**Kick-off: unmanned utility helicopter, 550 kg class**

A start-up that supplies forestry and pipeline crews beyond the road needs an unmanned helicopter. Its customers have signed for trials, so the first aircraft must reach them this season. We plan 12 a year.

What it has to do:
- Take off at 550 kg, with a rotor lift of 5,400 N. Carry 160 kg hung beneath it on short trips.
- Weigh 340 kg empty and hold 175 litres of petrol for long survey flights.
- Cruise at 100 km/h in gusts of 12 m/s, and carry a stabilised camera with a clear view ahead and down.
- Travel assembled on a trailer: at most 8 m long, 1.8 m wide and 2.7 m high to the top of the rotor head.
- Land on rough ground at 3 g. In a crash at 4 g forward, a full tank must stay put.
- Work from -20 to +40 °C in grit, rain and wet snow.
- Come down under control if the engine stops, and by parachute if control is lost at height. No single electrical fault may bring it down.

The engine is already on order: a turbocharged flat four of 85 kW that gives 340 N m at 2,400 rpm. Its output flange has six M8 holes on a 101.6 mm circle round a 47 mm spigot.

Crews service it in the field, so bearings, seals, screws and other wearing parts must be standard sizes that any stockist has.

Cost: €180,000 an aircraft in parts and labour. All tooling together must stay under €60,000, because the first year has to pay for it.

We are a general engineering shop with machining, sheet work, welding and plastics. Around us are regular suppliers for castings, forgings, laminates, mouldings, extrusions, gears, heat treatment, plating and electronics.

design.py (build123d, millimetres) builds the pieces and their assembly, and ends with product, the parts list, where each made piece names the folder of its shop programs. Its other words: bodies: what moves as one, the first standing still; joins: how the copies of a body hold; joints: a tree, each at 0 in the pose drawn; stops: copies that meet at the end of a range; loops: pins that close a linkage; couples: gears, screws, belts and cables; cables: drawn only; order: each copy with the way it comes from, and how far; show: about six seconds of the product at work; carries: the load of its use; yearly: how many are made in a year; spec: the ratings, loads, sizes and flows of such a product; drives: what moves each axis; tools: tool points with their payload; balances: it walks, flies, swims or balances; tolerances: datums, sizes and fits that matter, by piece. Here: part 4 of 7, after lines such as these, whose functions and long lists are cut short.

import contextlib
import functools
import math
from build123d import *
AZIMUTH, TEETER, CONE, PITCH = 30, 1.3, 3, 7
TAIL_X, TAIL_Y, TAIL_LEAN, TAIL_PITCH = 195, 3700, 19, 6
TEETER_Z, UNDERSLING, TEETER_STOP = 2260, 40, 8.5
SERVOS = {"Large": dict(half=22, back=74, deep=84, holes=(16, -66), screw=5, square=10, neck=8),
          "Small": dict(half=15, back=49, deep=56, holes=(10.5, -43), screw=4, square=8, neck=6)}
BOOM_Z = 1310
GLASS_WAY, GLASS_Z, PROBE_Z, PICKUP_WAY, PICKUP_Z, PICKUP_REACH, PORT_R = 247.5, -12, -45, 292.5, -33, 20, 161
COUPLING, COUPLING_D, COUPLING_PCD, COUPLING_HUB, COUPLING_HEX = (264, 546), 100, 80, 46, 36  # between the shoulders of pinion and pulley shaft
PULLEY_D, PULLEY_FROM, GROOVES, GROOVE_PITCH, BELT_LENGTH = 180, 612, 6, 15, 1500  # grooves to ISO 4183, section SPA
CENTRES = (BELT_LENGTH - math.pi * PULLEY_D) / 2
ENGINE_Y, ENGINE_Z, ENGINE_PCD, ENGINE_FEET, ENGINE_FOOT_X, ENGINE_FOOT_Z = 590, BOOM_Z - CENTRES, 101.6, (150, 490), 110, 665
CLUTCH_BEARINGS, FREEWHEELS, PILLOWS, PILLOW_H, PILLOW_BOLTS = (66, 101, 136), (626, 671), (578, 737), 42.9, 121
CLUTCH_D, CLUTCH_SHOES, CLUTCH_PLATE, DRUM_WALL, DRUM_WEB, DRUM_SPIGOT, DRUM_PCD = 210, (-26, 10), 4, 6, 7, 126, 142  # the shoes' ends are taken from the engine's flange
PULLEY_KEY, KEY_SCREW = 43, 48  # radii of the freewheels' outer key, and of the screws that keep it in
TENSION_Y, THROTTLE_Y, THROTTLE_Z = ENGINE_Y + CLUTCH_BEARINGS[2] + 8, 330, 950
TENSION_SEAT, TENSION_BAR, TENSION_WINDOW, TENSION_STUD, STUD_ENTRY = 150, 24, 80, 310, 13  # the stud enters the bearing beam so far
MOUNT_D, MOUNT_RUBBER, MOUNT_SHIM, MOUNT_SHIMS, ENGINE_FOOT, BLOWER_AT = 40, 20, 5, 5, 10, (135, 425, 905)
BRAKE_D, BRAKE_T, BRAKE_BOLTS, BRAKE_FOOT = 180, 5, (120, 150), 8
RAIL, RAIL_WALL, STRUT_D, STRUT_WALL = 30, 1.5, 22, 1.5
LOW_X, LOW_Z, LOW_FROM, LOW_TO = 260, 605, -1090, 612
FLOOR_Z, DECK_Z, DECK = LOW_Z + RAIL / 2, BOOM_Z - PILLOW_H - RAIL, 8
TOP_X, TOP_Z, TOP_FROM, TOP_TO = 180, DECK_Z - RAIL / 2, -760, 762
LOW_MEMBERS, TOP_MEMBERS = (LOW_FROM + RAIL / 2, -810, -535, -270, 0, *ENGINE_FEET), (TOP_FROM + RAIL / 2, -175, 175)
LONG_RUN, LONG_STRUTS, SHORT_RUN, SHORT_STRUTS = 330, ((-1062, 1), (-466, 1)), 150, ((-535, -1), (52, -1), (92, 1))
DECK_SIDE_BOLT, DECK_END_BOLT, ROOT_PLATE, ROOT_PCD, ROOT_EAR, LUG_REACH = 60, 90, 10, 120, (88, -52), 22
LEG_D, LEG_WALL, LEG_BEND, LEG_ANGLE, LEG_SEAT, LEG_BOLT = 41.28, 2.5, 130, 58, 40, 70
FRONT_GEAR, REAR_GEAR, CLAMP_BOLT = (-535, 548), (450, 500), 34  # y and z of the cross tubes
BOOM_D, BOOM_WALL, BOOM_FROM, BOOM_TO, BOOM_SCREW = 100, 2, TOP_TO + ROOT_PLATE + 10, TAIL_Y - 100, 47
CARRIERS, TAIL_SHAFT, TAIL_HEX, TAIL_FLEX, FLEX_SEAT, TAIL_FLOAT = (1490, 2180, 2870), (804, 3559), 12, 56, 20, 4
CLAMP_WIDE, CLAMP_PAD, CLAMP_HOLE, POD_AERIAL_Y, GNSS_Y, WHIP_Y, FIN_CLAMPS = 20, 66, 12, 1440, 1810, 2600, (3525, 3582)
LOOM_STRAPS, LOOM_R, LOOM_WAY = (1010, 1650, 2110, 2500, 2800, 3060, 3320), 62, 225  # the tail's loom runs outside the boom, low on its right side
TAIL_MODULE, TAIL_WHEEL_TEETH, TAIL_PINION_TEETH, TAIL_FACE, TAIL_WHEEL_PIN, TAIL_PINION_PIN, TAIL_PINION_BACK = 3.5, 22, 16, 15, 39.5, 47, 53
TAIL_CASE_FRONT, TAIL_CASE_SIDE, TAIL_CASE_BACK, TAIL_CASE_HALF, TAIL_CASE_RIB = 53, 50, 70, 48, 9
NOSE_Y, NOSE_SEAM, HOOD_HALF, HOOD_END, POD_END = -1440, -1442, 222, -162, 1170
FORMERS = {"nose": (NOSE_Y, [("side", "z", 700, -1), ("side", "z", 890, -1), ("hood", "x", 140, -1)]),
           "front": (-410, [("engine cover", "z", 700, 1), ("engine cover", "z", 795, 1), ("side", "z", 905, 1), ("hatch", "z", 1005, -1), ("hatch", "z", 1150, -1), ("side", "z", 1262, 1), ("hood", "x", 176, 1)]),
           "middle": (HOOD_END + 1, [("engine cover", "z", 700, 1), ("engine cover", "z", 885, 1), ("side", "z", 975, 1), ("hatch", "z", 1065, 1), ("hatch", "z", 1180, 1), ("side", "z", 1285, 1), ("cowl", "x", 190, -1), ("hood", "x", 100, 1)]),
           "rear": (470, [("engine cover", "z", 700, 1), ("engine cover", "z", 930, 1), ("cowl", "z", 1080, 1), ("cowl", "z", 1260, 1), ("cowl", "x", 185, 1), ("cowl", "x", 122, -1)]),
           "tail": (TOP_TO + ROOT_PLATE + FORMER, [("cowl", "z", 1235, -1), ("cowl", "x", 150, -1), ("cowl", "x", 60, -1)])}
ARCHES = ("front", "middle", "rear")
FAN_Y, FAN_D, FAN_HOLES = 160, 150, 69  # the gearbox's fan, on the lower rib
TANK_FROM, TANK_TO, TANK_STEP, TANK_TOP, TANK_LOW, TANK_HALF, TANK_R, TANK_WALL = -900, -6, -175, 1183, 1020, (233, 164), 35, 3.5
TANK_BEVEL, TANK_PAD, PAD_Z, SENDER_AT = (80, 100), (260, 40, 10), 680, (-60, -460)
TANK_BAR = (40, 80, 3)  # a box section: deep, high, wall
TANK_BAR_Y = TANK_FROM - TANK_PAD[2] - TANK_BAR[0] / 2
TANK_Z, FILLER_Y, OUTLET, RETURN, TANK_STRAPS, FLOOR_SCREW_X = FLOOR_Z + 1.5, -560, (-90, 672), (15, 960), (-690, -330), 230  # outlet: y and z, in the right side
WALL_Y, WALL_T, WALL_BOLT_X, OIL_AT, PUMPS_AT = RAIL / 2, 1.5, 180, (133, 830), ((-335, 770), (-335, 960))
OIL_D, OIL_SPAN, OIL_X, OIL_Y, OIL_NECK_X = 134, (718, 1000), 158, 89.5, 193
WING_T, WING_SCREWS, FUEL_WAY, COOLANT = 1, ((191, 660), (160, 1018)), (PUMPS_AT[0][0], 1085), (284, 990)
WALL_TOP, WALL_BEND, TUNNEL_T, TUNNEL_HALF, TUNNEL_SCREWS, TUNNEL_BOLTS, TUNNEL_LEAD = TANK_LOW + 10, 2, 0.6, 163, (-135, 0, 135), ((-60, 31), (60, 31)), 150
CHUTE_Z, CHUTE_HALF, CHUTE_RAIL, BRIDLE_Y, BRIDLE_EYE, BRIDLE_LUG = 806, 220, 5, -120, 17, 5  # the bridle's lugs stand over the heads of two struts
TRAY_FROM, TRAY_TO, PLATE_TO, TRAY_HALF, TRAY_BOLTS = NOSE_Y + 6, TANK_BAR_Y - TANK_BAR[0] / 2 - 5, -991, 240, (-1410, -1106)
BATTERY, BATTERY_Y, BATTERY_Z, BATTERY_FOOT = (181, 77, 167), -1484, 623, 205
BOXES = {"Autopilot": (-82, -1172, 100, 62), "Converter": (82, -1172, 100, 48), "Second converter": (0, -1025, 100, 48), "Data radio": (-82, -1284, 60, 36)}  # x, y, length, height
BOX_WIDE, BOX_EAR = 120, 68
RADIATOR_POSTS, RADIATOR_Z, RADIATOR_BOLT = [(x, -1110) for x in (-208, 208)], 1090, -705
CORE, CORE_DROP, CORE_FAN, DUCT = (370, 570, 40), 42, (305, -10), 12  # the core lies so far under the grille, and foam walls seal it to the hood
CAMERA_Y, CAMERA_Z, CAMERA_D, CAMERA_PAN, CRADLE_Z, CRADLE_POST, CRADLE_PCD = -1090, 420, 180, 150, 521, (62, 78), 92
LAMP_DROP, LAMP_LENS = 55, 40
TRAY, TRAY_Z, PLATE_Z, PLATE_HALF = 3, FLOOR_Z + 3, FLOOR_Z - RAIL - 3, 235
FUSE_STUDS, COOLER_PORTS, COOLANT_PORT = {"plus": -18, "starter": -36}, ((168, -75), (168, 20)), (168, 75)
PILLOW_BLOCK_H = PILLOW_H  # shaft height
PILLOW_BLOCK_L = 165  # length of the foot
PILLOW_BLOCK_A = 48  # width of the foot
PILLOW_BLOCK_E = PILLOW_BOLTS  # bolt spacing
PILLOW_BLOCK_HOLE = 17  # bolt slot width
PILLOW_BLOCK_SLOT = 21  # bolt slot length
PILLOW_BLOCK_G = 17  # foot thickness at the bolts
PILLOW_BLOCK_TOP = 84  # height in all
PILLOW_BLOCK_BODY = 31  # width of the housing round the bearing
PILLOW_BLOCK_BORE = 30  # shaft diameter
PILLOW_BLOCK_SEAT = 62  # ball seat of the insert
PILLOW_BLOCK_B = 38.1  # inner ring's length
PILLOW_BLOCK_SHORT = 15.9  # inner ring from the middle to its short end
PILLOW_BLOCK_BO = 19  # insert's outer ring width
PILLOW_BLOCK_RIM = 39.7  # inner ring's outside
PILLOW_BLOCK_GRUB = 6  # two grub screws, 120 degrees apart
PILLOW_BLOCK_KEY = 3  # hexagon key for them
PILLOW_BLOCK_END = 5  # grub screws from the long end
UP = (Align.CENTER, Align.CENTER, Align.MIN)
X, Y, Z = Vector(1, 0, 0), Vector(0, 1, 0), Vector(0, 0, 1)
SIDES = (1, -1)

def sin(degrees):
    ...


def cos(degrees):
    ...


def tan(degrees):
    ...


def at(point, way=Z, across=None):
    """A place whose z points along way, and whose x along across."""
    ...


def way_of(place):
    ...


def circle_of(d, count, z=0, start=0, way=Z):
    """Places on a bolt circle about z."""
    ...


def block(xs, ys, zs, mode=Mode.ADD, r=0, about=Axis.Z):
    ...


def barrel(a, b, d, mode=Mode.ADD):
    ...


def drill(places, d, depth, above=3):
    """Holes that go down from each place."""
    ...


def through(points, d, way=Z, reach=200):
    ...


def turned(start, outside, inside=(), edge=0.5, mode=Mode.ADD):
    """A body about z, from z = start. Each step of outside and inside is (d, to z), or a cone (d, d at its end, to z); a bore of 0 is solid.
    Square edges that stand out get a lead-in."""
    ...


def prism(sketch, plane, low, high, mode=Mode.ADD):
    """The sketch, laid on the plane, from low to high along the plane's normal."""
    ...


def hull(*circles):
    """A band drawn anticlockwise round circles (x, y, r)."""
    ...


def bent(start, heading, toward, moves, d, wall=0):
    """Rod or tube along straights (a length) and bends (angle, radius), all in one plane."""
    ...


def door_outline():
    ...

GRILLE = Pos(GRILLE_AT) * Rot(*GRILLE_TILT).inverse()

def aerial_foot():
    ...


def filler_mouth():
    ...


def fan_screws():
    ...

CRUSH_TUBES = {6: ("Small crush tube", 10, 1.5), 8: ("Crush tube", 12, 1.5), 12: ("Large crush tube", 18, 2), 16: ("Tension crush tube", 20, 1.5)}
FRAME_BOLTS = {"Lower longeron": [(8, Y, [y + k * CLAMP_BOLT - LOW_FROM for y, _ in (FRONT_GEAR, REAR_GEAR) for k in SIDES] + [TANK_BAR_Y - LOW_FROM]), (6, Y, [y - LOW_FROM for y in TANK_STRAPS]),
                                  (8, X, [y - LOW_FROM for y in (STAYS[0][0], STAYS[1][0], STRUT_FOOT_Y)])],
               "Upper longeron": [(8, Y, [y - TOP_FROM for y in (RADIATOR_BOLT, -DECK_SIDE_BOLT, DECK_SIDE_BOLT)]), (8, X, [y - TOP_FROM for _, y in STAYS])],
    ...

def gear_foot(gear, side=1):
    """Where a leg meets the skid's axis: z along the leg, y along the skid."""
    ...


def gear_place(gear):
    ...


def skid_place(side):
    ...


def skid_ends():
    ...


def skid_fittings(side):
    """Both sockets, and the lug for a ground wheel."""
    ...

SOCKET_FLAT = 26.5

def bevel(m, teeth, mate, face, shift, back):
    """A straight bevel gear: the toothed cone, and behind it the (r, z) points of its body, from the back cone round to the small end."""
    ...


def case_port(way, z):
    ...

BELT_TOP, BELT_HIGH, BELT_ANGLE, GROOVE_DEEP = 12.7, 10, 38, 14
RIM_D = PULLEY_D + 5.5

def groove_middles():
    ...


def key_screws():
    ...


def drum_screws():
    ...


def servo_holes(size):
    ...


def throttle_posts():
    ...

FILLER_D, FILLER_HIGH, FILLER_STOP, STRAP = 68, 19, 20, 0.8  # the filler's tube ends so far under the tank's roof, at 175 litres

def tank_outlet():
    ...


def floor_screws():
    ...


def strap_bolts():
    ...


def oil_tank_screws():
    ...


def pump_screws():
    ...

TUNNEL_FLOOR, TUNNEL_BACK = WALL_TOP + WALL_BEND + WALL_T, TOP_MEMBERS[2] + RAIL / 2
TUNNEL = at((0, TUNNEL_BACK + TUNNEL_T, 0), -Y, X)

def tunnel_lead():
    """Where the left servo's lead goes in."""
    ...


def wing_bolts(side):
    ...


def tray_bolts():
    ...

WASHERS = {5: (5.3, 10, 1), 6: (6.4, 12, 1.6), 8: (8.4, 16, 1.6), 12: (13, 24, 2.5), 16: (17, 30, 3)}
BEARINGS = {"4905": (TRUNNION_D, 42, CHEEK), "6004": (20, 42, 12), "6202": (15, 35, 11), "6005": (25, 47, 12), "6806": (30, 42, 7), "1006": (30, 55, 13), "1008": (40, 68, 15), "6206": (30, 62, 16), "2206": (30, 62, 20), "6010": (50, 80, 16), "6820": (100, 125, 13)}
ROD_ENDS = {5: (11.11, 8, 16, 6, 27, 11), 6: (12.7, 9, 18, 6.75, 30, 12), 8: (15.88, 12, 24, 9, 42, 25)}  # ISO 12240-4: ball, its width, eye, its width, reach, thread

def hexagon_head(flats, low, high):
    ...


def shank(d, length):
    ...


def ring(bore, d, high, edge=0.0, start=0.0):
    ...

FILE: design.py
def make_speed_pickup():
    with BuildPart() as pickup:
        shank(12, PICKUP_REACH)
        add(hexagon_head(17, 0, 5))
        turned(5, [(12, 22)])
    return pickup.part


def make_pillow_block_housing():
    hub = PILLOW_BLOCK_TOP - PILLOW_BLOCK_H
    with BuildPart() as housing:
        with BuildSketch():
            RectangleRounded(PILLOW_BLOCK_L, PILLOW_BLOCK_A, 0.3 * PILLOW_BLOCK_A)
        extrude(amount=PILLOW_BLOCK_G)
        fillet(housing.edges().group_by(Axis.Z)[-1], 2)
        with BuildSketch(Plane.XZ):
            with Locations((0, PILLOW_BLOCK_H)):
                Circle(hub)
            Polygon((-1.12 * hub, 0.5 * PILLOW_BLOCK_G), (1.12 * hub, 0.5 * PILLOW_BLOCK_G), (hub, PILLOW_BLOCK_H), (-hub, PILLOW_BLOCK_H), align=None)
        extrude(amount=PILLOW_BLOCK_BODY / 2, both=True)
        split(bisect_by=Plane.XY)  # nothing hangs below the foot
        with Locations(Pos(0, 0, PILLOW_BLOCK_H) * Rot(0, 40, 0)):  # the grease nipple
            Cylinder(3.5, hub + 3, align=(Align.CENTER, Align.CENTER, Align.MIN))
            Cylinder(2.2, hub + 7, align=(Align.CENTER, Align.CENTER, Align.MIN))
        with Locations((0, 0, PILLOW_BLOCK_H)):
            Sphere(PILLOW_BLOCK_SEAT / 2 + 0.2, mode=Mode.SUBTRACT)  # the insert swivels in this seat
        with Locations((0, PILLOW_BLOCK_BODY / 2, PILLOW_BLOCK_H)):
            Box(PILLOW_BLOCK_BO + 0.6, PILLOW_BLOCK_BODY, PILLOW_BLOCK_SEAT + 0.4, mode=Mode.SUBTRACT)  # the insert goes in here, turned on edge
        Box(1.7 * hub, PILLOW_BLOCK_A - 14, 0.6 * PILLOW_BLOCK_G, mode=Mode.SUBTRACT)  # hollow below
        with BuildSketch():
            with Locations((-PILLOW_BLOCK_E / 2, 0), (PILLOW_BLOCK_E / 2, 0)):
                SlotOverall(PILLOW_BLOCK_SLOT, PILLOW_BLOCK_HOLE)
        extrude(amount=PILLOW_BLOCK_G, mode=Mode.SUBTRACT)
    return housing.part


def make_pillow_block_outer_ring():
    with BuildPart() as ring:
        Sphere(PILLOW_BLOCK_SEAT / 2)
        Cylinder(PILLOW_BLOCK_SEAT, PILLOW_BLOCK_BO, mode=Mode.INTERSECT)
        Cylinder(PILLOW_BLOCK_RIM / 2 + 0.05, PILLOW_BLOCK_BO, mode=Mode.SUBTRACT)
        with Locations((0, 0, -PILLOW_BLOCK_BO / 2), (0, 0, PILLOW_BLOCK_BO / 2)):
            Cylinder(0.2 * PILLOW_BLOCK_RIM + 0.3 * PILLOW_BLOCK_SEAT, 2.4, mode=Mode.SUBTRACT)  # the seals lie a little deep
    return Location((0, 0, PILLOW_BLOCK_H), (90, 0, 0)) * ring.part


def make_pillow_block_inner_ring():
    with BuildPart() as ring:
        Cylinder(PILLOW_BLOCK_RIM / 2, PILLOW_BLOCK_B, align=(Align.CENTER, Align.CENTER, Align.MIN))
        chamfer(ring.edges().filter_by(GeomType.CIRCLE), 0.6)
        Cylinder(PILLOW_BLOCK_BORE / 2, 3 * PILLOW_BLOCK_B, mode=Mode.SUBTRACT)
        for turn in (80, -160):
            side = Pos(0, 0, PILLOW_BLOCK_B - PILLOW_BLOCK_END) * Rot(0, 0, turn) * Pos(PILLOW_BLOCK_RIM / 2, 0, 0) * Rot(0, 90, 0)
            with Locations(side):
                Cylinder(PILLOW_BLOCK_GRUB / 2, 1.6, mode=Mode.SUBTRACT)  # a grub screw, just under the surface
            with BuildSketch(Plane(side)):
                RegularPolygon(PILLOW_BLOCK_KEY / math.sqrt(3), 6)
            extrude(amount=-3, mode=Mode.SUBTRACT)
    return Location((0, PILLOW_BLOCK_SHORT, PILLOW_BLOCK_H), (90, 0, 0)) * ring.part


@functools.cache
def make_freewheel_inner():
    with BuildPart() as race:
        turned(0, [(54, 22)], [(40, 22)])
        block((0, 23.3), (-6, 6), (0, 22), Mode.SUBTRACT)
    return race.part


@functools.cache
def make_freewheel_outer():
    with BuildPart() as race:
        turned(0, [(80, 22)], [(54.1, 22)])
        block((PULLEY_KEY - 6.05, PULLEY_KEY), (-5, 5), (0, 22), Mode.SUBTRACT)
    return race.part


def make_clutch():
    """Three lined steel shoes of 1.25 kg on a carrier plate, flung out against the drum."""
    first, last = CLUTCH_SHOES
    with BuildPart() as clutch:
        turned(first, [(CLUTCH_D, last), (CLUTCH_D - 10, last + CLUTCH_PLATE)], [(CLUTCH_D - 54, last), (48.05, last + CLUTCH_PLATE)])
        with Locations((0, 0, first)), PolarLocations(CLUTCH_D / 2 - 15, 3, 30):
            Box(40, 6, last - first, align=UP, mode=Mode.SUBTRACT)
        drill(circle_of(ENGINE_PCD, 6, last + CLUTCH_PLATE), 8.2, CLUTCH_PLATE)
    return clutch.part


BRAKE_Y = COUPLING[1] - COUPLING_HUB + 8  # the disc's front face
BRAKE_SOCKET = Vector(110, BRAKE_Y - 8, BOOM_Z - 35)


def make_brake_caliper():
    """As it stands on the front bearing beam, with its pads lifted. A motor and screw close it."""
    seat = DECK_Z + RAIL
    with BuildPart() as caliper:
        block((62, 125), (BRAKE_Y - 20, BRAKE_Y + 27), (BOOM_Z - 25, BOOM_Z + 25), r=6, about=Axis.Y)
        block((60, BRAKE_D / 2 + 3), (BRAKE_Y - 0.5, BRAKE_Y + BRAKE_T + 0.5), (BOOM_Z - 30, BOOM_Z + 30), Mode.SUBTRACT)
        barrel((92, BRAKE_Y + 27, BOOM_Z), (92, BRAKE_Y + 55, BOOM_Z), 36)
        barrel(BRAKE_SOCKET, BRAKE_SOCKET + Z * 11, 14)  # the keyed socket for its lead
        block((105, BRAKE_BOLTS[1] + 12), (BRAKE_Y + 12, PILLOWS[0] + 14), (seat, seat + BRAKE_FOOT), r=5)
        block((105, 125), (BRAKE_Y + 12, BRAKE_Y + 27), (seat, BOOM_Z))
        drill([at((x, PILLOWS[0], seat + BRAKE_FOOT)) for x in BRAKE_BOLTS], 8.4, BRAKE_FOOT)
    return caliper.part


def make_belt():
    """Six ribs under one band, between two pulleys whose axes are z through the origin and through (0, -CENTRES)."""
    flank, rim = BELT_TOP / 2 - BELT_HIGH * tan(BELT_ANGLE / 2), RIM_D / 2
    ribs = [p for z in groove_middles() for p in ((rim + 0.5, z - BELT_TOP / 2), (rim, z - BELT_TOP / 2), (rim - BELT_HIGH, z - flank), (rim - BELT_HIGH, z + flank), (rim, z + BELT_TOP / 2), (rim + 0.5, z + BELT_TOP / 2))]
    section = Face(Wire.make_polygon([(r, 0, z) for r, z in [(rim + 2.5, ribs[0][1]), *ribs[1:-1], (rim + 2.5, ribs[-1][1])]]))
    half = [Solid.revolve(section, 180, Axis.Z), Solid.extrude(section, (0, -CENTRES, 0))]
    with BuildPart() as belt:
        add(half + [piece.rotate(Axis((0, -CENTRES / 2, 0), Z), 180) for piece in half])
    return belt.part


def make_disc_coupling():
    """A spacer tube with a pack of steel discs bolted to each end; the other three bolts of each pack go through a hub."""
    length = COUPLING[1] - COUPLING[0] - 2 * COUPLING_HUB
    with BuildPart() as spacer:
        turned(0, [(COUPLING_D - 4, 8), (COUPLING_D, 18), (52, length - 18), (COUPLING_D, length - 8), (COUPLING_D - 4, length)], [(46, length)])
        drill(circle_of(COUPLING_PCD, 3, 0, 0, -Z) + circle_of(COUPLING_PCD, 3, length), 8, 18)
    return spacer.part


@functools.cache
def make_tail_disc_coupling():
    with BuildPart() as coupling:
        turned(0, [(40, 16), (52, 23), (46, 25), (52, 31), (46, 33), (52, 40), (40, TAIL_FLEX)], [(20.03, FLEX_SEAT), (16, TAIL_FLEX - FLEX_SEAT), (20.03, TAIL_FLEX)])
        through([(0, 0, FLEX_SEAT / 2), (0, 0, TAIL_FLEX - FLEX_SEAT / 2)], 6, X)
    return coupling.part


@functools.cache
def make_mount_rubber():
    with BuildPart() as rubber:
        turned(0, [(MOUNT_D, MOUNT_RUBBER), (20, MOUNT_RUBBER + 4)], [(14, MOUNT_RUBBER + 4)], edge=1)
    return rubber.part


@functools.cache
def make_loom_strap():
    with BuildPart() as strap:
        turned(-6, [(BOOM_D + 4, 6)], edge=0)
        prism(hull((BOOM_D / 2 - 4, 0, 11), (LOOM_R, 0, 9.5)), Plane.XY, -6, 6)
        through([(0, 0, 0)], BOOM_D)
        through([(LOOM_R, 0, 0)], 14)
    return strap.part


def tail_gear(teeth, mate, hub, pin, pin_way):
    with BuildPart() as gear:
        bevel(TAIL_MODULE, teeth, mate, TAIL_FACE, 0, [(12, pin - 6), (12, hub), (7.5, hub)])
        through([(0, 0, pin)], 5, Vector(cos(pin_way), sin(pin_way), 0))
    return gear.part


def make_tail_wheel():
    return tail_gear(TAIL_WHEEL_TEETH, TAIL_PINION_TEETH, TAIL_CASE_FRONT - 7, TAIL_WHEEL_PIN, 0)


def make_tail_pinion():
    return tail_gear(TAIL_PINION_TEETH, TAIL_WHEEL_TEETH, TAIL_PINION_BACK, TAIL_PINION_PIN, 90 - TAIL_LEAN)


# ---------------------------------------------------------------- bought units
CRANK_Z, CYLINDERS, FILTER_AT, FILTER_PIPE, MUFFLER_AT = ENGINE_Z - 72, {1: (236, 341), -1: (252, 357)}, (-335, 745, 735), (-170, 716), (320, 558)
THROTTLE = at((61, THROTTLE_Y, THROTTLE_Z), -X, -Y)


def pipe(points, d):
    for a, b in zip(points, points[1:]):
        barrel(a, b, d)
    add([Solid.make_sphere(d / 2 + 0.5).moved(Pos(p)) for p in points[1:-1]])


def blower_screws(z):
    return [Pos(BLOWER_AT) * place for place in circle_of(118, 4, z, 45)]


def rotor_in(d, low, high):
    """The hub and blades of a fan."""
    turned(low, [(0.4 * d, high)], edge=2)
    for k in range(7):
        add(Pos(0, 0, (low + high) / 2) * Rot(0, 0, 360 * k / 7) * Rot(35, 0, 0) * Solid.make_box(0.35 * d + 1, 24, 2, Plane((0.15 * d, -12, -1))))


def make_cylinder_blower():
    with BuildPart() as blower:
        block((-50, 50), (-50, 50), (0, 4), r=8)
        turned(4, [(96, 90), (96, 104, 100)])
        through([(0, 0, 0)], 90)
        rotor_in(90, 20, 80)
        drill(circle_of(118, 4, 4, 45), 5.5, 4)
    return blower.part


def make_gearbox_fan():
    with BuildPart() as fan:
        block((-FAN_HOLES - 9, FAN_HOLES + 9), (-FAN_HOLES - 9, FAN_HOLES + 9), (0, 5), r=9)
        turned(5, [(FAN_D + 4, 38)])
        through([(0, 0, 0)], FAN_D - 2)
        rotor_in(FAN_D - 2, 0, 36)
        through([(x, y - FAN_Y) for x, y in fan_screws()], 4.5)
    return fan.part


def make_engine():
    """A turbocharged flat four with its reduction gear, exhaust and air filter, as it stands in the frame."""
    with BuildPart() as engine:
        block((-85, 85), (130, 470), (CRANK_Z - 90, CRANK_Z + 95), r=35, about=Axis.Y)
        prism(hull((0, CRANK_Z, 58), (0, ENGINE_Z, 72)), Plane.XZ, -545, -470)
        barrel((0, 545, ENGINE_Z), (0, ENGINE_Y - 14, ENGINE_Z), 84)
        barrel((0, 70, CRANK_Z), (0, 130, CRANK_Z), 160)  # alternator and ignition
        barrel((-55, 75, CRANK_Z + 108), (-55, 190, CRANK_Z + 108), 64)  # starter
        for k, ys in CYLINDERS.items():
            for y in ys:
                barrel((k * 80, y, CRANK_Z), (k * 195, y, CRANK_Z), 84)
                for x in range(100, 190, 14):
                    barrel((k * x, y, CRANK_Z), (k * (x + 5), y, CRANK_Z), 102)
                block(sorted((k * 195, k * 262)), (y - 49, y + 49), (CRANK_Z - 55, CRANK_Z + 55), r=14, about=Axis.X)
                block(sorted((k * 262, k * 286)), (y - 40, y + 40), (CRANK_Z - 40, CRANK_Z + 44), r=18, about=Axis.X)
                pipe([(k * 222, y, CRANK_Z - 50), (k * 222, y, 672), (k * 180, (y + MUFFLER_AT[0] * 2) / 3, MUFFLER_AT[1] + 20)], 32)
            pipe([(k * 222, ys[0] + 52, CRANK_Z + 40), (k * 205, ys[0] + 52, 895), (k * 120, 210, THROTTLE_Z)], 36)
            for y in ENGINE_FEET:
                block(sorted((k * 40, k * (ENGINE_FOOT_X + 20))), (y - 20, y + 20), (ENGINE_FOOT_Z, ENGINE_FOOT_Z + ENGINE_FOOT), r=8)
                block(sorted((k * 42, k * 80)), (y - 14, y + 14) if y < 300 else (440, y + 14), (ENGINE_FOOT_Z + 5, CRANK_Z))
        # The air baffle: a hood over each pair of barrels, fed from the blower's flange
        for k, ys in CYLINDERS.items():
            block(sorted((k * 88, k * 192)), (ys[0] - 55, ys[1] + 55), (CRANK_Z + 25, CRANK_Z + 72), r=20, about=Axis.X)
        pipe([(BLOWER_AT[0], 392, CRANK_Z + 80), (70, 392, CRANK_Z + 106), (-70, 392, CRANK_Z + 106), (-130, 385, CRANK_Z + 55)], 46)
        barrel((*BLOWER_AT[:2], CRANK_Z + 50), (*BLOWER_AT[:2], BLOWER_AT[2] - 10), 90)
        block((BLOWER_AT[0] - 50, BLOWER_AT[0] + 50), (BLOWER_AT[1] - 50, BLOWER_AT[1] + 50), (BLOWER_AT[2] - 10, BLOWER_AT[2]), r=8)
        drill([at(BLOWER_AT)], 84, 40)
        drill(blower_screws(0), 5, 10)
        barrel((-150, 205, THROTTLE_Z), (150, 205, THROTTLE_Z), 84)  # air box
        barrel((0, 205, THROTTLE_Z), (0, 400, THROTTLE_Z), 60)
        pipe([(0, 395, THROTTLE_Z), (0, 430, THROTTLE_Z), (FILTER_PIPE[0], 440, 880), (FILTER_PIPE[0], 445, FILTER_AT[2])], 44)
        barrel((FILTER_PIPE[0], 415, FILTER_AT[2]), (FILTER_PIPE[0], 465, FILTER_AT[2]), 96)  # turbocharger
        pipe([(FILTER_PIPE[0], 450, FILTER_AT[2]), (*FILTER_PIPE, FILTER_AT[2]), (FILTER_AT[0], FILTER_PIPE[1], FILTER_AT[2]), Vector(FILTER_AT) + Y * 5], 40)
        add(Solid.make_cylinder(50, 100, Plane(FILTER_AT, z_dir=Y)))
        barrel((-225, *MUFFLER_AT), (225, *MUFFLER_AT), 116)
        for x, y in throttle_posts():
            barrel((THROTTLE * Pos(x, y, 3)).position, (THROTTLE * Pos(x, y, 55)).position, 14)
        drill([THROTTLE * at((x, y, 3), -Z) for x, y in throttle_posts()], 6, 16)
        drill([at((30, THROTTLE_Y, THROTTLE_Z), X)], 10.1, 20)
        drill([at((0, ENGINE_Y - 14, ENGINE_Z), Y)], 45.1, 40)
        drill([at((k * ENGINE_FOOT_X, y, ENGINE_FOOT_Z + ENGINE_FOOT)) for k in SIDES for y in ENGINE_FEET], 20.1, ENGINE_FOOT)
    return engine.part


def make_engine_flange():
    with BuildPart() as piece:
        turned(-53, [(45, -12), (124, 0), (46.98, 4)])
        drill(circle_of(ENGINE_PCD, 6), 8, 12)
    return piece.part


def make_throttle_shaft():
    with BuildPart() as shaft:
        turned(6.2, [(16, 30), (10, 50)])
        block((-4.02, 4.02), (-4.02, 4.02), (0, 17), Mode.SUBTRACT)
    return shaft.part


@functools.cache
def make_servo_case(size):
    s = SERVOS[size]
    with BuildPart() as case:
        block((-s["half"], s["half"]), (-s["back"], s["half"]), (-s["deep"], 0), r=3)
        barrel((0, -s["back"] / 2, -s["deep"]), (0, -s["back"] / 2, -s["deep"] - 10), 16)  # the keyed socket for its loom
        drill([at((0, 0, 0))], 2 * s["square"] - 1.9, 16)
        drill([at((x, y, 0)) for x, y in servo_holes(size)], s["screw"], 12)
    return case.part


@functools.cache
def make_servo_output(size):
    s = SERVOS[size]
    end, half = 15.8, s["square"] / 2
    with BuildPart() as output:
        turned(-15.9, [(2 * s["square"] - 2, s["neck"])])
        block((-half, half), (-half, half), (s["neck"], end), r=0.5)
        drill([at((0, 0, end))], s["screw"], 12)
    return output.part


def make_camera_base():
    with BuildPart() as base:
        turned(0, [(104, 6), (78, 46), (18, 54)], [(44.1, 20), (0, 54)], edge=1)
        drill(circle_of(CRADLE_PCD, 4, 6, 45), 4.5, 6)
    return base.part


def make_camera_yoke():
    r, neck = CAMERA_D / 2, CRADLE_Z + TRAY - CAMERA_Z
    with BuildPart() as yoke:
        Sphere(r, rotation=(0, 90, 0))
        block((-55, 55), (-r, r), (-r, 62), Mode.SUBTRACT)
        turned(60, [(54, neck - 0.2), (44, neck + 19.8)])
        Sphere(r - 2.5, rotation=(0, 90, 0), mode=Mode.SUBTRACT)
        for k in SIDES:
            add(Solid.make_sphere(r - 1, Plane.YZ) & Solid.make_box(40, 2 * r, 2 * r, Plane((55 if k > 0 else -95, -r, -r))))
        drill([at((-65, 0, 0), -X)], 30.1, 130, above=0)
    return yoke.part


def make_camera_ball():
    r = CAMERA_D / 2 - 3
    with BuildPart() as ball:
        Sphere(r, rotation=(0, 90, 0))
        Box(109.6, 2 * r, 2 * r, mode=Mode.INTERSECT)
        barrel((-64.8, 0, 0), (64.8, 0, 0), 30)
        for x, z, d in ((-20, 0, 48), (28, 12, 30), (24, -26, 18)):  # day camera, thermal camera, range finder
            drill([at((x, -r, z), -Y)], d, 17)
    return ball.part


def make_air_data_probe():
    with BuildPart() as probe:
        turned(-10, [(6, 0), (12, 24), (8, 140), (8, 4, 150)])
    return probe.part


def make_landing_lamp():
    """Two lenses side by side in one case."""
    sections = [Plane((0, y, -LAMP_DROP), X, -Y) * hull((-LAMP_LENS / 2, 0, r), (LAMP_LENS / 2, 0, r)) for y, r in ((25, 20), (-25, 30))]
    with BuildPart() as lamp:
        loft(sections)
        turned(-20, [(16, 0), (6, 14)])
        block((-6, 6), (-8, 8), (-35, -18))
        drill([at((k * (LAMP_LENS / 2 + 1), -25, -LAMP_DROP), -Y) for k in SIDES], LAMP_LENS, 3)
    return lamp.part


def make_pitot_tube():
    with BuildPart() as pitot:
        turned(-6, [(18, 0), (6, 14)])
        bent((0, 0, -5), -Z, -Y, [54, (90, 25), 150], 8)
    return pitot.part


def make_altimeter():
    with BuildPart() as box:
        block((-22, 22), (-38, 38), (-22, 0), r=6)
        drill([at((0, k * 25, 0)) for k in SIDES], 4, 10)
    return box.part


def make_whip_aerial():
    """Its swivel is set so that the whip stands nearly upright."""
    foot = aerial_foot()
    way = way_of(Location((0, 0, 0), foot.inverse().orientation) * at((0, 0, 0), (-0.19, 0, 1)))
    with BuildPart() as aerial:
        turned(-12, [(5, 0), (22, 14, 14)])
        add(Solid.make_sphere(9).moved(Pos(0, 0, 18)))
        barrel((0, 0, 18), Vector(0, 0, 18) + way * 287, 13)
        add(Solid.make_sphere(8.5).moved(Pos(Vector(0, 0, 18) + way * 287)))
    return aerial.part


def boom_aerial(outline):
    """An aerial on a foot that two screws hold to a boom clamp."""
    with BuildPart() as aerial:
        block((-22, 22), (-10, 46), (0, 5), r=4)
        with Locations((0, 10 + outline[0][0] / 2, 0)):
            turned(0, outline, edge=2)
        through([(k * CLAMP_HOLE, 0, 0) for k in SIDES], 9)
    return aerial.part


def make_video_aerial():
    return boom_aerial([(100, 26), (84, 64, 120)])


def make_satnav_aerial():
    return boom_aerial([(56, 20), (56, 30, 32)])


def make_blade_aerial():
    return boom_aerial([(50, 36), (16, 10, 290)])


def make_radiator():
    """As it lies under the grille. Its fan draws from the open belly and blows out through the hood."""
    (wide, long, deep), (fan, fan_y) = CORE, CORE_FAN
    under = -CORE_DROP - deep
    with BuildPart() as core:
        block((-wide / 2, wide / 2), (-long / 2, long / 2), (under, -CORE_DROP))
        for y in range(-255, 256, 30):
            block((20 - wide / 2, wide / 2 - 20), (y - 9, y + 9), (-CORE_DROP - 6, -CORE_DROP), Mode.SUBTRACT)
        with Locations((0, fan_y, under)):
            turned(-62, [(110, -38), (fan, 0)], edge=3)  # the fan in its guard
        for (x, y), d in [*(((k * COOLANT_PORT[0], COOLANT_PORT[1]), 20) for k in SIDES), *((spot, 11) for spot in COOLER_PORTS)]:
            barrel((x, y, under), (x, y, under - 30), d)
    with BuildPart() as radiator:
        add(GRILLE * core.part)
        for k, (_, y) in zip((-1, 1), RADIATOR_POSTS):
            block(sorted((k * 175, k * 220)), (y - 14, y + 10), (RADIATOR_Z, RADIATOR_Z + 3), r=3)
            block(sorted((k * (TOP_X - 13), k * (TOP_X + 13))), (TOP_FROM, RADIATOR_BOLT + 13), (DECK_Z, DECK_Z + 4), r=3)
            block(sorted((k * (TOP_X - 13), k * wide / 2)), (TOP_FROM, TOP_FROM + 18), (DECK_Z + 2, DECK_Z + 22))
        through(RADIATOR_POSTS, 6.6, reach=1200)
        through([(k * TOP_X, RADIATOR_BOLT, DECK_Z) for k in SIDES], 9)
    return radiator.part


def make_oil_tank():
    """As it hangs on the firewall. A litre of air stands over its oil."""
    (x, z), (low, high), wall = OIL_AT, OIL_SPAN, WALL_Y + WALL_T
    with BuildPart() as tank:
        block((x - 15, x + 15), (wall, wall + 26), (z - 85, z + 85), r=5, about=Axis.Y)
        barrel((OIL_X, OIL_Y, low), (OIL_X, OIL_Y, high), OIL_D)
        barrel((OIL_NECK_X, OIL_Y, high), (OIL_NECK_X, OIL_Y, high + 20), 40)
        drill([at((x, wall, z), -Y) for x, z in oil_tank_screws()], 6, 12)
    return tank.part


@functools.cache
def make_fuel_pump():
    with BuildPart() as pump:
        block((-40, 40), (-12, 12), (0, 16), r=4)
        barrel((-50, 0, 34), (50, 0, 34), 44)
        barrel((-64, 0, 34), (64, 0, 34), 10)
        drill([at((k * 30, 0, 0), -Z) for k in SIDES], 6, 11.5)
    return pump.part


def make_filler_neck():
    """Pushed into the tank from outside. Its cap lies in a dish on the hood, and the tank breathes through the union under it.
    Fuel that reaches the tube's end backs up and stops the nozzle; the air above it breathes through a small hole."""
    mouth = Pos(0, -FILLER_Y, -TANK_TOP - FILLER_HIGH) * filler_mouth()
    with BuildPart() as dish:
        turned(0.3, [(76, 72, 3), (58, 54, 6)], edge=0)
        block((-20, 20), (-4, 4), (3.5, 6), Mode.SUBTRACT)
    with BuildPart() as neck:
        turned(-FILLER_HIGH - TANK_WALL - FILLER_STOP, [(43, -12), (43, 45.4, -6), (45.4, -TANK_WALL - 0.1), (44, 0), (52, mouth.position.Z + 10)], [(38, mouth.position.Z - 12), (0, mouth.position.Z + 10)], edge=1)
        split(bisect_by=Plane(mouth).offset(2), keep=Keep.BOTTOM)
        add(mouth * dish.part)
        drill([at((21.5, 0, -16), X)], 2, 4)
    return neck.part


def make_level_sender():
    with BuildPart() as sender:
        turned(TANK_Z + 20 - TANK_TOP, [(12, -10), (16, 0), (44, 14), (12, 22)])
    return sender.part


def make_tank_return():
    with BuildPart() as union:
        turned(-12, [(16, 0), (24, 5), (14, 30), (10, 44)], [(7, 44)])
    return union.part


def make_tank_outlet():
    with BuildPart() as outlet:
        add(make_tank_return())
        barrel((5, 0, 22), (12, 0, 22), 7)
        block((10, 13), (-2.5, 2.5), (14, 30))  # the cock's handle, open
    return outlet.part


def make_parachute():
    """It lies across the nose, and its rocket draws it out level to the left, 1.3 m under the rotor."""
    with BuildSketch() as section:
        add(door_outline())
        offset(amount=-7)
    with BuildPart() as pack:
        prism(section.sketch, Plane.YZ, -CHUTE_HALF, CHUTE_HALF)
        barrel((0, -1175, 960), (CHUTE_HALF + 12, -1175, 960), 60)  # the rocket's tube
        for k in SIDES:
            block((k * DECK_END_BOLT - 12, k * DECK_END_BOLT + 12), (TRAY_BOLTS[0] - 12, TRAY_BOLTS[1] + 12), (CHUTE_Z, CHUTE_Z + CHUTE_RAIL), r=5)
        through([(x, y, CHUTE_Z) for x, y in tray_bolts()], 6.6)
    return pack.part


PLUS_POST = Pos(60, -26, BATTERY[2] + 8)


@functools.cache
def make_battery():
    with BuildPart() as battery:
        block((-BATTERY[0] / 2, BATTERY[0] / 2), (-BATTERY[1] / 2, BATTERY[1] / 2), (0, BATTERY[2]))
        fillet(battery.edges(), 3)
        for k in SIDES:
            barrel((k * 60, -26, BATTERY[2] - 1), (k * 60, -26, BATTERY[2] + 8), 14)
        drill([PLUS_POST], 5, 8)
    return battery.part


@functools.cache
def make_fuse_block():
    with BuildPart() as fuses:
        block((-45, 10), (-10, 10), (0, 10), r=3)
        for x in FUSE_STUDS.values():
            barrel((x, 0, 9), (x, 0, 18), 8)
        through([(0, 0, 0)], 5.5)
    return fuses.part


def box_sockets(name):
    _, _, length, high = BOXES[name]
    return [Vector(x, k * length / 4, high + 10) for k in (-1, 1) for x in (-42, -14, 14, 42)]


def sealed_box(name):
    _, _, length, high = BOXES[name]
    with BuildPart() as box:
        block((-BOX_WIDE / 2, BOX_WIDE / 2), (-length / 2, length / 2), (0, high), r=6)
        block((-BOX_EAR - 7, BOX_EAR + 7), (-12, 12), (0, 3), r=4)
        for spot in box_sockets(name):
            barrel(spot - Z * 11, spot, 20)  # keyed sockets
        through([(k * BOX_EAR, 0) for k in SIDES], 4.5)
    return box.part


def make_autopilot():
    return sealed_box("Autopilot")


def make_converter():
    return sealed_box("Converter")


def make_data_radio():
    return sealed_box("Data radio")


def make_starter_contactor():
    with BuildPart() as contactor:
        block((-32, 32), (-9, 9), (0, 3), r=4)
        turned(0, [(36, 48)], edge=2)
        for k in SIDES:
            barrel((k * 9, 0, 47), (k * 9, 0, 58), 8)
        through([(k * 25, 0) for k in SIDES], 4.5)
    return contactor.part


def panel_switch(head):
    """For a 22 mm panel hole (IEC 60947-5-1); z = 0 is the panel's face."""
    with BuildPart() as switch:
        turned(-50, [(22, -15), (22, 0), (29, 8), *head], [(0, head[-1][-1])], edge=0.8)
    return switch.part


def make_stop_button():
    return panel_switch([(16, 20), (40, 32), (40, 24, 37)])


def make_master_switch():
    return panel_switch([(20, 14), (8, 34)])


def panel_socket(d, high):
    """For a 22 mm panel hole, with its cap on."""
    with BuildPart() as piece:
        turned(-28, [(18, -15), (22, 0), (d, d - 2, 3), (24, high)], edge=0.8)
    return piece.part


@functools.cache
def make_data_socket():
    return panel_socket(29, 12)


def make_charging_socket():
    return panel_socket(50, 7)


def make_earthing_socket():
    return panel_socket(44, 7)


@functools.cache
def make_switch_nut():
    return ring(22, 29, 6, 0.5)


# ---------------------------------------------------------------- the build: where each copy goes, on which body, and in which order
# Every screw, stud and ring nut that has no lock nut or jam nut goes in with medium-strength thread lock.
PLACES, BODIES, JOINS, STEPS, BODY = {}, {"frame": []}, [], [[]], ["frame"]
HERE = Location()


@contextlib.contextmanager
def moving(body):
    """What is fitted in here moves as that body."""
    BODY.append(body)
    yield
    BODY.pop()


def route(way, travel):
    """One straight move, or several from the piece's place outward."""
    if isinstance(way, list):
        return {"path": [list(Vector(move)) for move in way]}
    return {"from": [round(v, 6) for v in Vector(way).normalized()], "travel": travel}


@contextlib.contextmanager
def aside(name, way, travel=None):
    """What is fitted in here is built on the bench, and goes on as one."""
    STEPS.append([])
    yield
    steps = STEPS.pop()
    steps[0] = {"put": steps[0]["put"]} if "put" in steps[0] else steps[0]
    STEPS[-1] += [{"group": name, "steps": steps}, {"put": ["@" + name], **route(way, travel)}]

def copy(name, place, body=None):
    PLACES.setdefault(name, []).append(place)
    BODIES.setdefault(body or BODY[-1], []).append(f"{name}-{len(PLACES[name])}")
    return f"{name}-{len(PLACES[name])}"


def towards(place, way):
    return Plane(place).from_local_coords(way) - place.position


def join(one, others, how):
    JOINS.extend([one, other, how] for other in ([others] if isinstance(others, str) else others))


def fit(name, places, way=Z, travel=100, singly=False, **joins):
    """Puts in a copy at each place, from the piece's own direction way (or along a path in the aircraft's axes). Gives the copy's name, or the list of them."""
    names, steps = [], {}
    for place in places if isinstance(places, list) else [places]:
        names.append(copy(name, place))
        way_in = route(way if isinstance(way, list) else towards(place, way), travel)
        steps.setdefault(names[-1] if singly else str(way_in), {"put": [], **way_in})["put"].append(names[-1])
        for how, others in joins.items():
            join(names[-1], others, how)
    STEPS[-1] += steps.values()
    return names if isinstance(places, list) else names[0]


def unit(parts, place, way=Z, travel=100):
    """A bought unit of several parts, each (name, body) or (name, body, place), which go in together."""
    names = [copy(part[0], part[2] if len(part) > 2 else place, part[1]) for part in parts]
    STEPS[-1].append({"put": names, **route(way if isinstance(way, list) else towards(place, way), travel)})
    return names


def screws(kind, d, length, places, singly=False):
    return fit(f"{kind} M{d}x{length}", places, Z, length + 10, singly)


def bolted(kind, d, length, places, grip, washer=False):
    """Screws through a grip, each with a lock nut behind it."""
    screws(kind, d, length, places, True)
    behind = [place * at((0, 0, -grip), -Z) for place in places]
    if washer:
        fit(f"Washer M{d}", behind, Z, length - grip + 5, True)
    fit(f"Lock nut M{d}", [place * Pos(0, 0, WASHERS[d][2] if washer else 0) for place in behind], Z, length - grip + 5, True)


def bearing(size, place, inner, outer, way=Z, travel=100):
    """inner and outer: the body of each ring, and the copy that it is pressed on or into, if any."""
    rings = unit([(f"Inner ring {size}", inner[0]), (f"Outer ring {size}", outer[0])], place, way, travel)
    for name, (_, seat) in zip(rings, (inner, outer)):
        join(name, seat or [], "press")
    return rings


def rod_end(d, place, holder, way=Z, travel=30):
    """The ball stays with the body that it is screwed to; place is (the eye's, the ball's)."""
    return unit([(f"Rod end M{d}", None, place[0]), (f"Rod end ball M{d}", holder, place[1])], place[0], way, travel)


def eye(ball, other):
    """A rod end's place on a ball whose bore is z, with its shank toward the other point; and the ball's own place."""
    way = (ball.position - other).normalized()
    return at(ball.position, way, way_of(ball).cross(way)), ball * Rot(90, 0, 0)


def link(d, stud, ends):
    """A stud with a jam nut and a rod end at each of the ends, which are (the ball's place, its body)."""
    a, b = (end[0].position for end in ends)
    way = (a - b).normalized()
    fit(f"Stud M{d}x{stud}", at((a + b) / 2 + way * (stud / 2), way))
    for (ball, holder), other in zip(ends, (b, a)):
        fit(f"Thin nut M{d}", eye(ball, other)[0] * Pos(0, 0, -ROD_ENDS[d][4] - d / 2), Z, 20)
        rod_end(d, eye(ball, other), holder)


def on_top(points, z, way=Z):
    return [at((x, y, z), way) for x, y in points]


def each(frame, places):
    return [frame * place for place in places]


def frame_tube(name, place, way, **joins):
    """A tube of the frame, and the crush tubes that are welded into it."""
    tube = fit(name, place, way, **joins)
    for d, across, spots in FRAME_BOLTS.get(name, ()):
        fit(CRUSH_TUBES[d][0], [place * at(Z * z - across * (RAIL / 2), across) for z in spots], Z, RAIL + 5, weld=tube)  # each seam lies in a countersink, which isn't drawn
    return tube


def build_frame():
    lower = [frame_tube("Lower longeron", at((k * LOW_X, LOW_FROM, LOW_Z), Y, X), X * k) for k in SIDES]
    across = lambda half, y, z: at((RAIL / 2 - half, y, z), X, Y)
    members = [frame_tube("Floor member" if y < 0 else "Engine member" if y else "Firewall member", across(LOW_X, y, LOW_Z), Y, weld=lower) for y in LOW_MEMBERS]
    for k in SIDES:
        nose_rail = frame_tube("Nose rail", at((k * DECK_END_BOLT, NOSE_Y, LOW_Z), Y, X), -Z, weld=members[0])
        fit("Rail end", at((k * DECK_END_BOLT, NOSE_Y, LOW_Z), Y, X), -Z, 20, weld=nose_rail)
    struts = {k: [] for k in SIDES}
    for k, longeron in zip(SIDES, lower):
        for name, run, feet in (("Long strut", LONG_RUN, LONG_STRUTS), ("Short strut", SHORT_RUN, SHORT_STRUTS)):
            for y, lean in feet:
                foot, head = Vector(k * LOW_X, y, FLOOR_Z), Vector(k * TOP_X, y + lean * run, TOP_Z - RAIL / 2)
                struts[k].append(fit(name, at(foot, head - foot, Z), [Z * 700], weld=longeron))
    upper = [frame_tube("Upper longeron", at((k * TOP_X, TOP_FROM, TOP_Z), Y, X), -Y, weld=struts[k]) for k in SIDES]
    for y in TOP_MEMBERS:
        frame_tube("Short member", across(TOP_X, y, TOP_Z), Y, weld=upper)
    beams = [frame_tube("Bearing beam", across(TOP_X + RAIL, y, DECK_Z + RAIL / 2), Y, weld=upper) for y in PILLOWS]
    fit("Tension crush tube", Pos(0, TENSION_Y, DECK_Z), Z, RAIL + 5, weld=beams[1])
    root = fit("Root plate", at((0, TOP_TO + ROOT_PLATE, BOOM_Z), -Y, X), -Z, weld=beams[1])
    fit("Root gusset", [at((x, TOP_TO, DECK_Z + RAIL), -X, -Y) for x in (-95, 98)], Y, weld=[root, beams[1]])
    for k, low, high in zip(SIDES, lower, upper):
        for longeron, x, z in ((low, LOW_X, LOW_Z), (high, TOP_X, TOP_Z)):
            fit("Former lug", [at((k * (x + RAIL / 2), FORMERS[name][0], z), Y, X * k) for name in ARCHES] + [at((k * (x + RAIL / 2), WALL_Y, z), Y, X * k)], X, weld=longeron)
        fit("Bridle lug", at((k * (TOP_X + RAIL / 2), BRIDLE_Y, DECK_Z), X * k, Y * k), Z, weld=high)


def build_landing_gear():
    sockets = {k: [] for k in SIDES}
    for name, gear, length in (("Front", FRONT_GEAR, 100), ("Rear", REAR_GEAR, 150)):
        seats = [at((k * LOW_X - 10, *gear), X, Y) for k in SIDES]
        fit(f"{name} saddle", seats, -Y)
        fit(f"{name} cross tube", gear_place(gear), -Z, 200)
        fit("Cargo clamp", seats, -Y)
        bolted("Bolt", 8, length, on_top([(k * LOW_X, gear[0] + j * CLAMP_BOLT) for k in SIDES for j in SIDES], gear[1] - 15, -Z), FLOOR_Z - gear[1] + 15, washer=True)
        for k in SIDES:
            sockets[k].append(fit("Skid socket", gear_foot(gear, k), -Z))
            bolted("Bolt", 8, 55, [gear_foot(gear, k) * at((0, LEG_D / 2, LEG_BOLT), Y)], LEG_D)
    for name, k in (("Left", 1), ("Right", -1)):
        tube = fit(f"{name} skid", skid_place(k), [way_of(gear_foot(FRONT_GEAR, k)) * -100])
        fit("Wheel lug", skid_fittings(k)[2], Z, 50)
        bolted("Bolt", 6, 65, [place * at((SOCKET_FLAT, 0, 0), X) for place in skid_fittings(k)], 2 * SOCKET_FLAT)
        fit("Skid plug", each(skid_place(k), skid_ends()), Z, 30, press=tube)


WALL, WING = at((0, WALL_Y + WALL_T, 0), -Y, X), at((0, WALL_Y, 0), -Y, X)


def build_firewall():
    with aside("tank floor", [Z * 5, Y * -1600]):
        floor = fit("Tank floor", Pos(0, 0, FLOOR_Z))
        fit("Tank pad", at((0, TANK_TO, PAD_Z), Y, X), -Z, 20, glue=floor)
    fit("Tapping screw 4.2x13", on_top(floor_screws(), TANK_Z), Z, 20)
    with aside("firewall", [Y * 5, Z * 40, Y * 900]):
        wall = fit("Firewall", WALL)
        fit("Return seal", WALL * at(RETURN, -Z), Z, 20, glue=wall)
    bolted("Bolt", 6, 40, [at((k * WALL_BOLT_X, WALL_Y + WALL_T, LOW_Z), Y) for k in SIDES], RAIL + WALL_T)
    fit("Oil tank", HERE, [Y * 3, X * -120, Y * 900])
    screws("Button screw", 6, 12, each(WALL, on_top(oil_tank_screws(), WALL_T)))


def build_wings():
    with aside("tunnel", [Y * 40, Z * -25, Y * 370, X * 600]):
        tunnel = fit("Firewall tunnel", TUNNEL)
        fit("Grommet 10", tunnel_lead(), Z, 10, press=tunnel)
    fit("Tapping screw 4.2x13", [at((x, TUNNEL_BACK + TUNNEL_T, TOP_Z), Y) for x in TUNNEL_SCREWS], [Y * 100, Z * -60, X * 600], singly=True)
    bolted("Button screw", 4, 10, on_top(TUNNEL_BOLTS, TUNNEL_FLOOR - WALL_T, -Z), WALL_T + TUNNEL_T)
    for side, k in (("Left", 1), ("Right", -1)):
        with aside(f"{side.lower()} wing", X * k, 400):
            wing = fit(f"{side} firewall wing", WING)
            fit(f"{side} wall seal", WING * Pos(0, 0, WING_T), Z, 20, glue=wing)
            if k < 0:  # the pumps and their cock lie on the tank's side of the wall
                fit("Fuel pump", [WING * at((*spot, WING_T), Z, Y) for spot in PUMPS_AT])
                screws("Button screw", 6, 12, each(WING, on_top(pump_screws(), 0, -Z)))
                fit("Grommet 18", WING * Pos(*FUEL_WAY, WING_T), Z, 10, press=wing)
        bolted("Button screw", 6, 16, each(WING, on_top(wing_bolts(k), WING_T)), WING_T + 3)
        bolted("Button screw", 6, 12, each(WING, on_top([(k * x, z) for x, z in WING_SCREWS], WING_T)), WING_T + WALL_T)
        fit("Strut seal", at((0, WALL_Y - WING_T - 1.5 + 1.5 * k, 0), Y * -k, X * k), -X, 100, glue=wing)


def build_tank():
    with aside("tank", -Y, 1600):
        tank = fit("Fuel tank", HERE)
        fit("Tank return", at((RETURN[0], TANK_TO, RETURN[1]), Y), Z, 20, press=tank)  # pushed into a barbed rubber bush, which seals both faces of the wall
        fit("Level sender", Pos(*SENDER_AT, TANK_TOP), Z, 560, press=tank)
    fit("Tank outlet", tank_outlet(), Z, 20, press=tank)
    pads, straps = fit("Tank pad", [Pos(0, y, TANK_TOP) for y in TANK_STRAPS], Z, 20, True), [copy("Tank strap", Pos(0, y, 0)) for y in TANK_STRAPS]
    STEPS[-1].append({"put": straps, "in_place": "wound"})  # fed in between the struts and sprung over the tank
    for pad, strap in zip(pads, straps):
        join(pad, strap, "glue")
    bolted("Bolt", 6, 40, on_top(strap_bolts(), FLOOR_Z - RAIL, -Z), RAIL + STRAP)
    feet = [(k * LOW_X, TANK_BAR_Y) for k in SIDES]
    with aside("tank bar", [Vector(0, -3, 3), X * 600]):
        bar = fit("Tank bar", at((-LOW_X - RAIL / 2, TANK_BAR_Y, FLOOR_Z + TANK_BAR[1] / 2), X, Y))
        fit("Bar sleeve", on_top(feet, FLOOR_Z + TANK_BAR[2]))
        fit("Tank pad", at((0, TANK_FROM, PAD_Z), -Y, X), -Z, 20, glue=bar)
    bolted("Bolt", 8, 130, on_top(feet, FLOOR_Z - RAIL, -Z), RAIL + TANK_BAR[1], washer=True)


ENGINE, DRIVE, GEARBOX = at((0, ENGINE_Y, ENGINE_Z), Y, -Z), at((0, 0, BOOM_Z), Y, -Z), Pos(0, 0, BOOM_Z)


def servo(size, place, body, way=-Z):
    unit([(f"{size} servo", "frame"), (f"{size} servo output", body)], place, way, 30)
    screws("Button screw", SERVOS[size]["screw"], 12, each(place, on_top(servo_holes(size), 4 if size == "Large" else 3)))


def build_engine():
    feet = [(k * ENGINE_FOOT_X, y) for k in SIDES for y in ENGINE_FEET]
    seat, top = ENGINE_FOOT_Z - MOUNT_RUBBER, ENGINE_FOOT_Z + ENGINE_FOOT + MOUNT_RUBBER
    for k in range(MOUNT_SHIMS):
        fit("Mount shim", [at((x, y, FLOOR_Z + k * MOUNT_SHIM), Z, X * -x) for x, y in feet], Z, 20)
    fit("Mount rubber", on_top(feet, seat), Z, 20)
    with aside("engine", [Z * 25, Y * 60, Z * 150, Y * 900]):
        unit([("Engine", "frame"), ("Engine flange", "engine", ENGINE), ("Throttle shaft", "throttle", THROTTLE)], HERE)
        with aside("throttle servo", X, 300):
            fit("Throttle plate", THROTTLE)
            servo("Small", THROTTLE, "throttle")
        screws("Cap screw", 6, 16, each(THROTTLE, on_top(throttle_posts(), 0, -Z)))
    fit("Mount rubber", on_top(feet, top, -Z), -Z, 20)  # each foot lies between two rubbers on a through bolt, so no rubber is pulled
    fit("Mount sleeve", on_top(feet, seat), Z, 52)
    fit("Mount washer", on_top(feet, top), Z, 10)
    bolted("Bolt", 8, 120, on_top(feet, FLOOR_Z - RAIL, -Z), top + 3 - FLOOR_Z + RAIL)
    fit("Cylinder blower", Pos(BLOWER_AT), Z, 50)
    screws("Cap screw", 5, 12, blower_screws(4), True)
    along = lambda z: ENGINE * Pos(0, 0, z)
    with moving("engine"):
        shaft = fit("Clutch shaft", ENGINE, Z, 300)
        fit("Clutch", ENGINE, Z, 200)
        screws("Cap screw", 8, 25, each(ENGINE, circle_of(ENGINE_PCD, 6, CLUTCH_SHOES[1] + CLUTCH_PLATE)))
        with aside("clutch pulley", Y, 200):
            pulley = fit("Clutch pulley", along(PULLEY_FROM - ENGINE_Y))
            bearing("6206", along(CLUTCH_BEARINGS[0]), ("engine", shaft), ("engine", pulley), -Z)
            fit("Clutch spacer", along(CLUTCH_BEARINGS[0] + 16))
            bearing("6206", along(CLUTCH_BEARINGS[1]), ("engine", shaft), ("engine", pulley))
            fit("Clutch drum", ENGINE, -Z, 20)
            screws("Button screw", 6, 16, each(ENGINE, drum_screws()))
        fit("Clutch spacer", along(CLUTCH_BEARINGS[1] + 16))
    with aside("tension housing", Y, 100):
        housing = fit("Tension housing", at((0, TENSION_Y, ENGINE_Z), Y, -X))
        bearing("2206", along(CLUTCH_BEARINGS[2]), ("engine", shaft), ("frame", housing))
    with moving("engine"):
        fit("Ring nut M25", along(CLUTCH_BEARINGS[2] + BEARINGS["2206"][2]), Z, 30)
    fit("Spherical washer", Pos(0, TENSION_Y, DECK_Z - 10), Y, 100)  # with the self-aligning bearing below, it keeps the stud free of bending
    fit("Thin nut M16", [Pos(0, TENSION_Y, z) for z in (DECK_Z - 18, DECK_Z - 26, ENGINE_Z + TENSION_SEAT)], Y, 100, True)
    fit(f"Stud M16x{TENSION_STUD}", Pos(0, TENSION_Y, DECK_Z + STUD_ENTRY), Z, TENSION_STUD + 50)


FRONT_HUB, REAR_HUB = DRIVE * Pos(0, 0, COUPLING[0]), DRIVE * at((0, 0, COUPLING[1]), -Z)


def coupling_hub(place):
    fit("Coupling hub", place, Z, 50)
    fit("End washer", place * Pos(0, 0, COUPLING_HEX), Z, 20)
    screws("Bolt", 8, 16, [place * Pos(0, 0, COUPLING_HEX + 3)])


def build_belt_drive():
    along = lambda y: DRIVE * Pos(0, 0, y)
    with aside("upper pulley", Z, 300), moving("input shaft"):
        shaft = fit("Input shaft", DRIVE)
        fit("Square-ended key 12x8x67", DRIVE * Pos(15, 0, FREEWHEELS[0]), X, 20)
        with aside("freewheel", Y, 200):
            pulley = fit("Upper pulley", along(PULLEY_FROM))
            for y, way in zip(FREEWHEELS, (-Z, Z)):
                join(unit([("Freewheel inner race", None), ("Freewheel outer race", None)], along(y), way)[1], pulley, "press")
                if y == FREEWHEELS[0]:
                    fit("Freewheel spacer", along(y + 22), Z, 80)
            fit("Key 10x6x67", along(FREEWHEELS[0]) * Pos(PULLEY_KEY - 6, 0), Z, 90)
            fit("Large washer M5", each(along(PULLEY_FROM), key_screws()), Z, 20)
            screws("Button screw", 5, 10, [along(PULLEY_FROM) * place * Pos(0, 0, 1) for place in key_screws()])
        fit("Ring nut M35", along(FREEWHEELS[1] + 22), Z, 130)
        for y, k in zip(PILLOWS, (-1, 1)):  # two grub screws lock each inner ring to the shaft
            join(unit([("Pillow block housing", "frame"), ("Pillow block outer ring", "frame"), ("Pillow block inner ring", None)], Pos(0, y, DECK_Z + RAIL), Y * k, 340)[2], shaft, "press")
        fit("Brake disc", REAR_HUB * Pos(0, 0, COUPLING_HUB - 8 - BRAKE_T), Z, 60)
        coupling_hub(REAR_HUB)
    bolted("Bolt", 12, 65, on_top([(k * PILLOW_BOLTS / 2, y) for k in SIDES for y in PILLOWS], DECK_Z, -Z), RAIL + 17, washer=True)
    STEPS[-1].append({"put": [copy("Belt", at((0, PULLEY_FROM, BOOM_Z), Y, -X))], "in_place": "wound"})  # endless: it is looped over both pulleys before the upper shaft and the stud go in


OIL_PROBE = GEARBOX * case_port(GLASS_WAY, PROBE_Z)
ROTOR = Pos(0, 0, TEETER_Z) * Rot(0, 0, AZIMUTH)
HUB = ROTOR * Rot(0, TEETER, 0)


def up_mast(z):
    return Pos(0, 0, z) * Rot(0, 0, AZIMUTH)
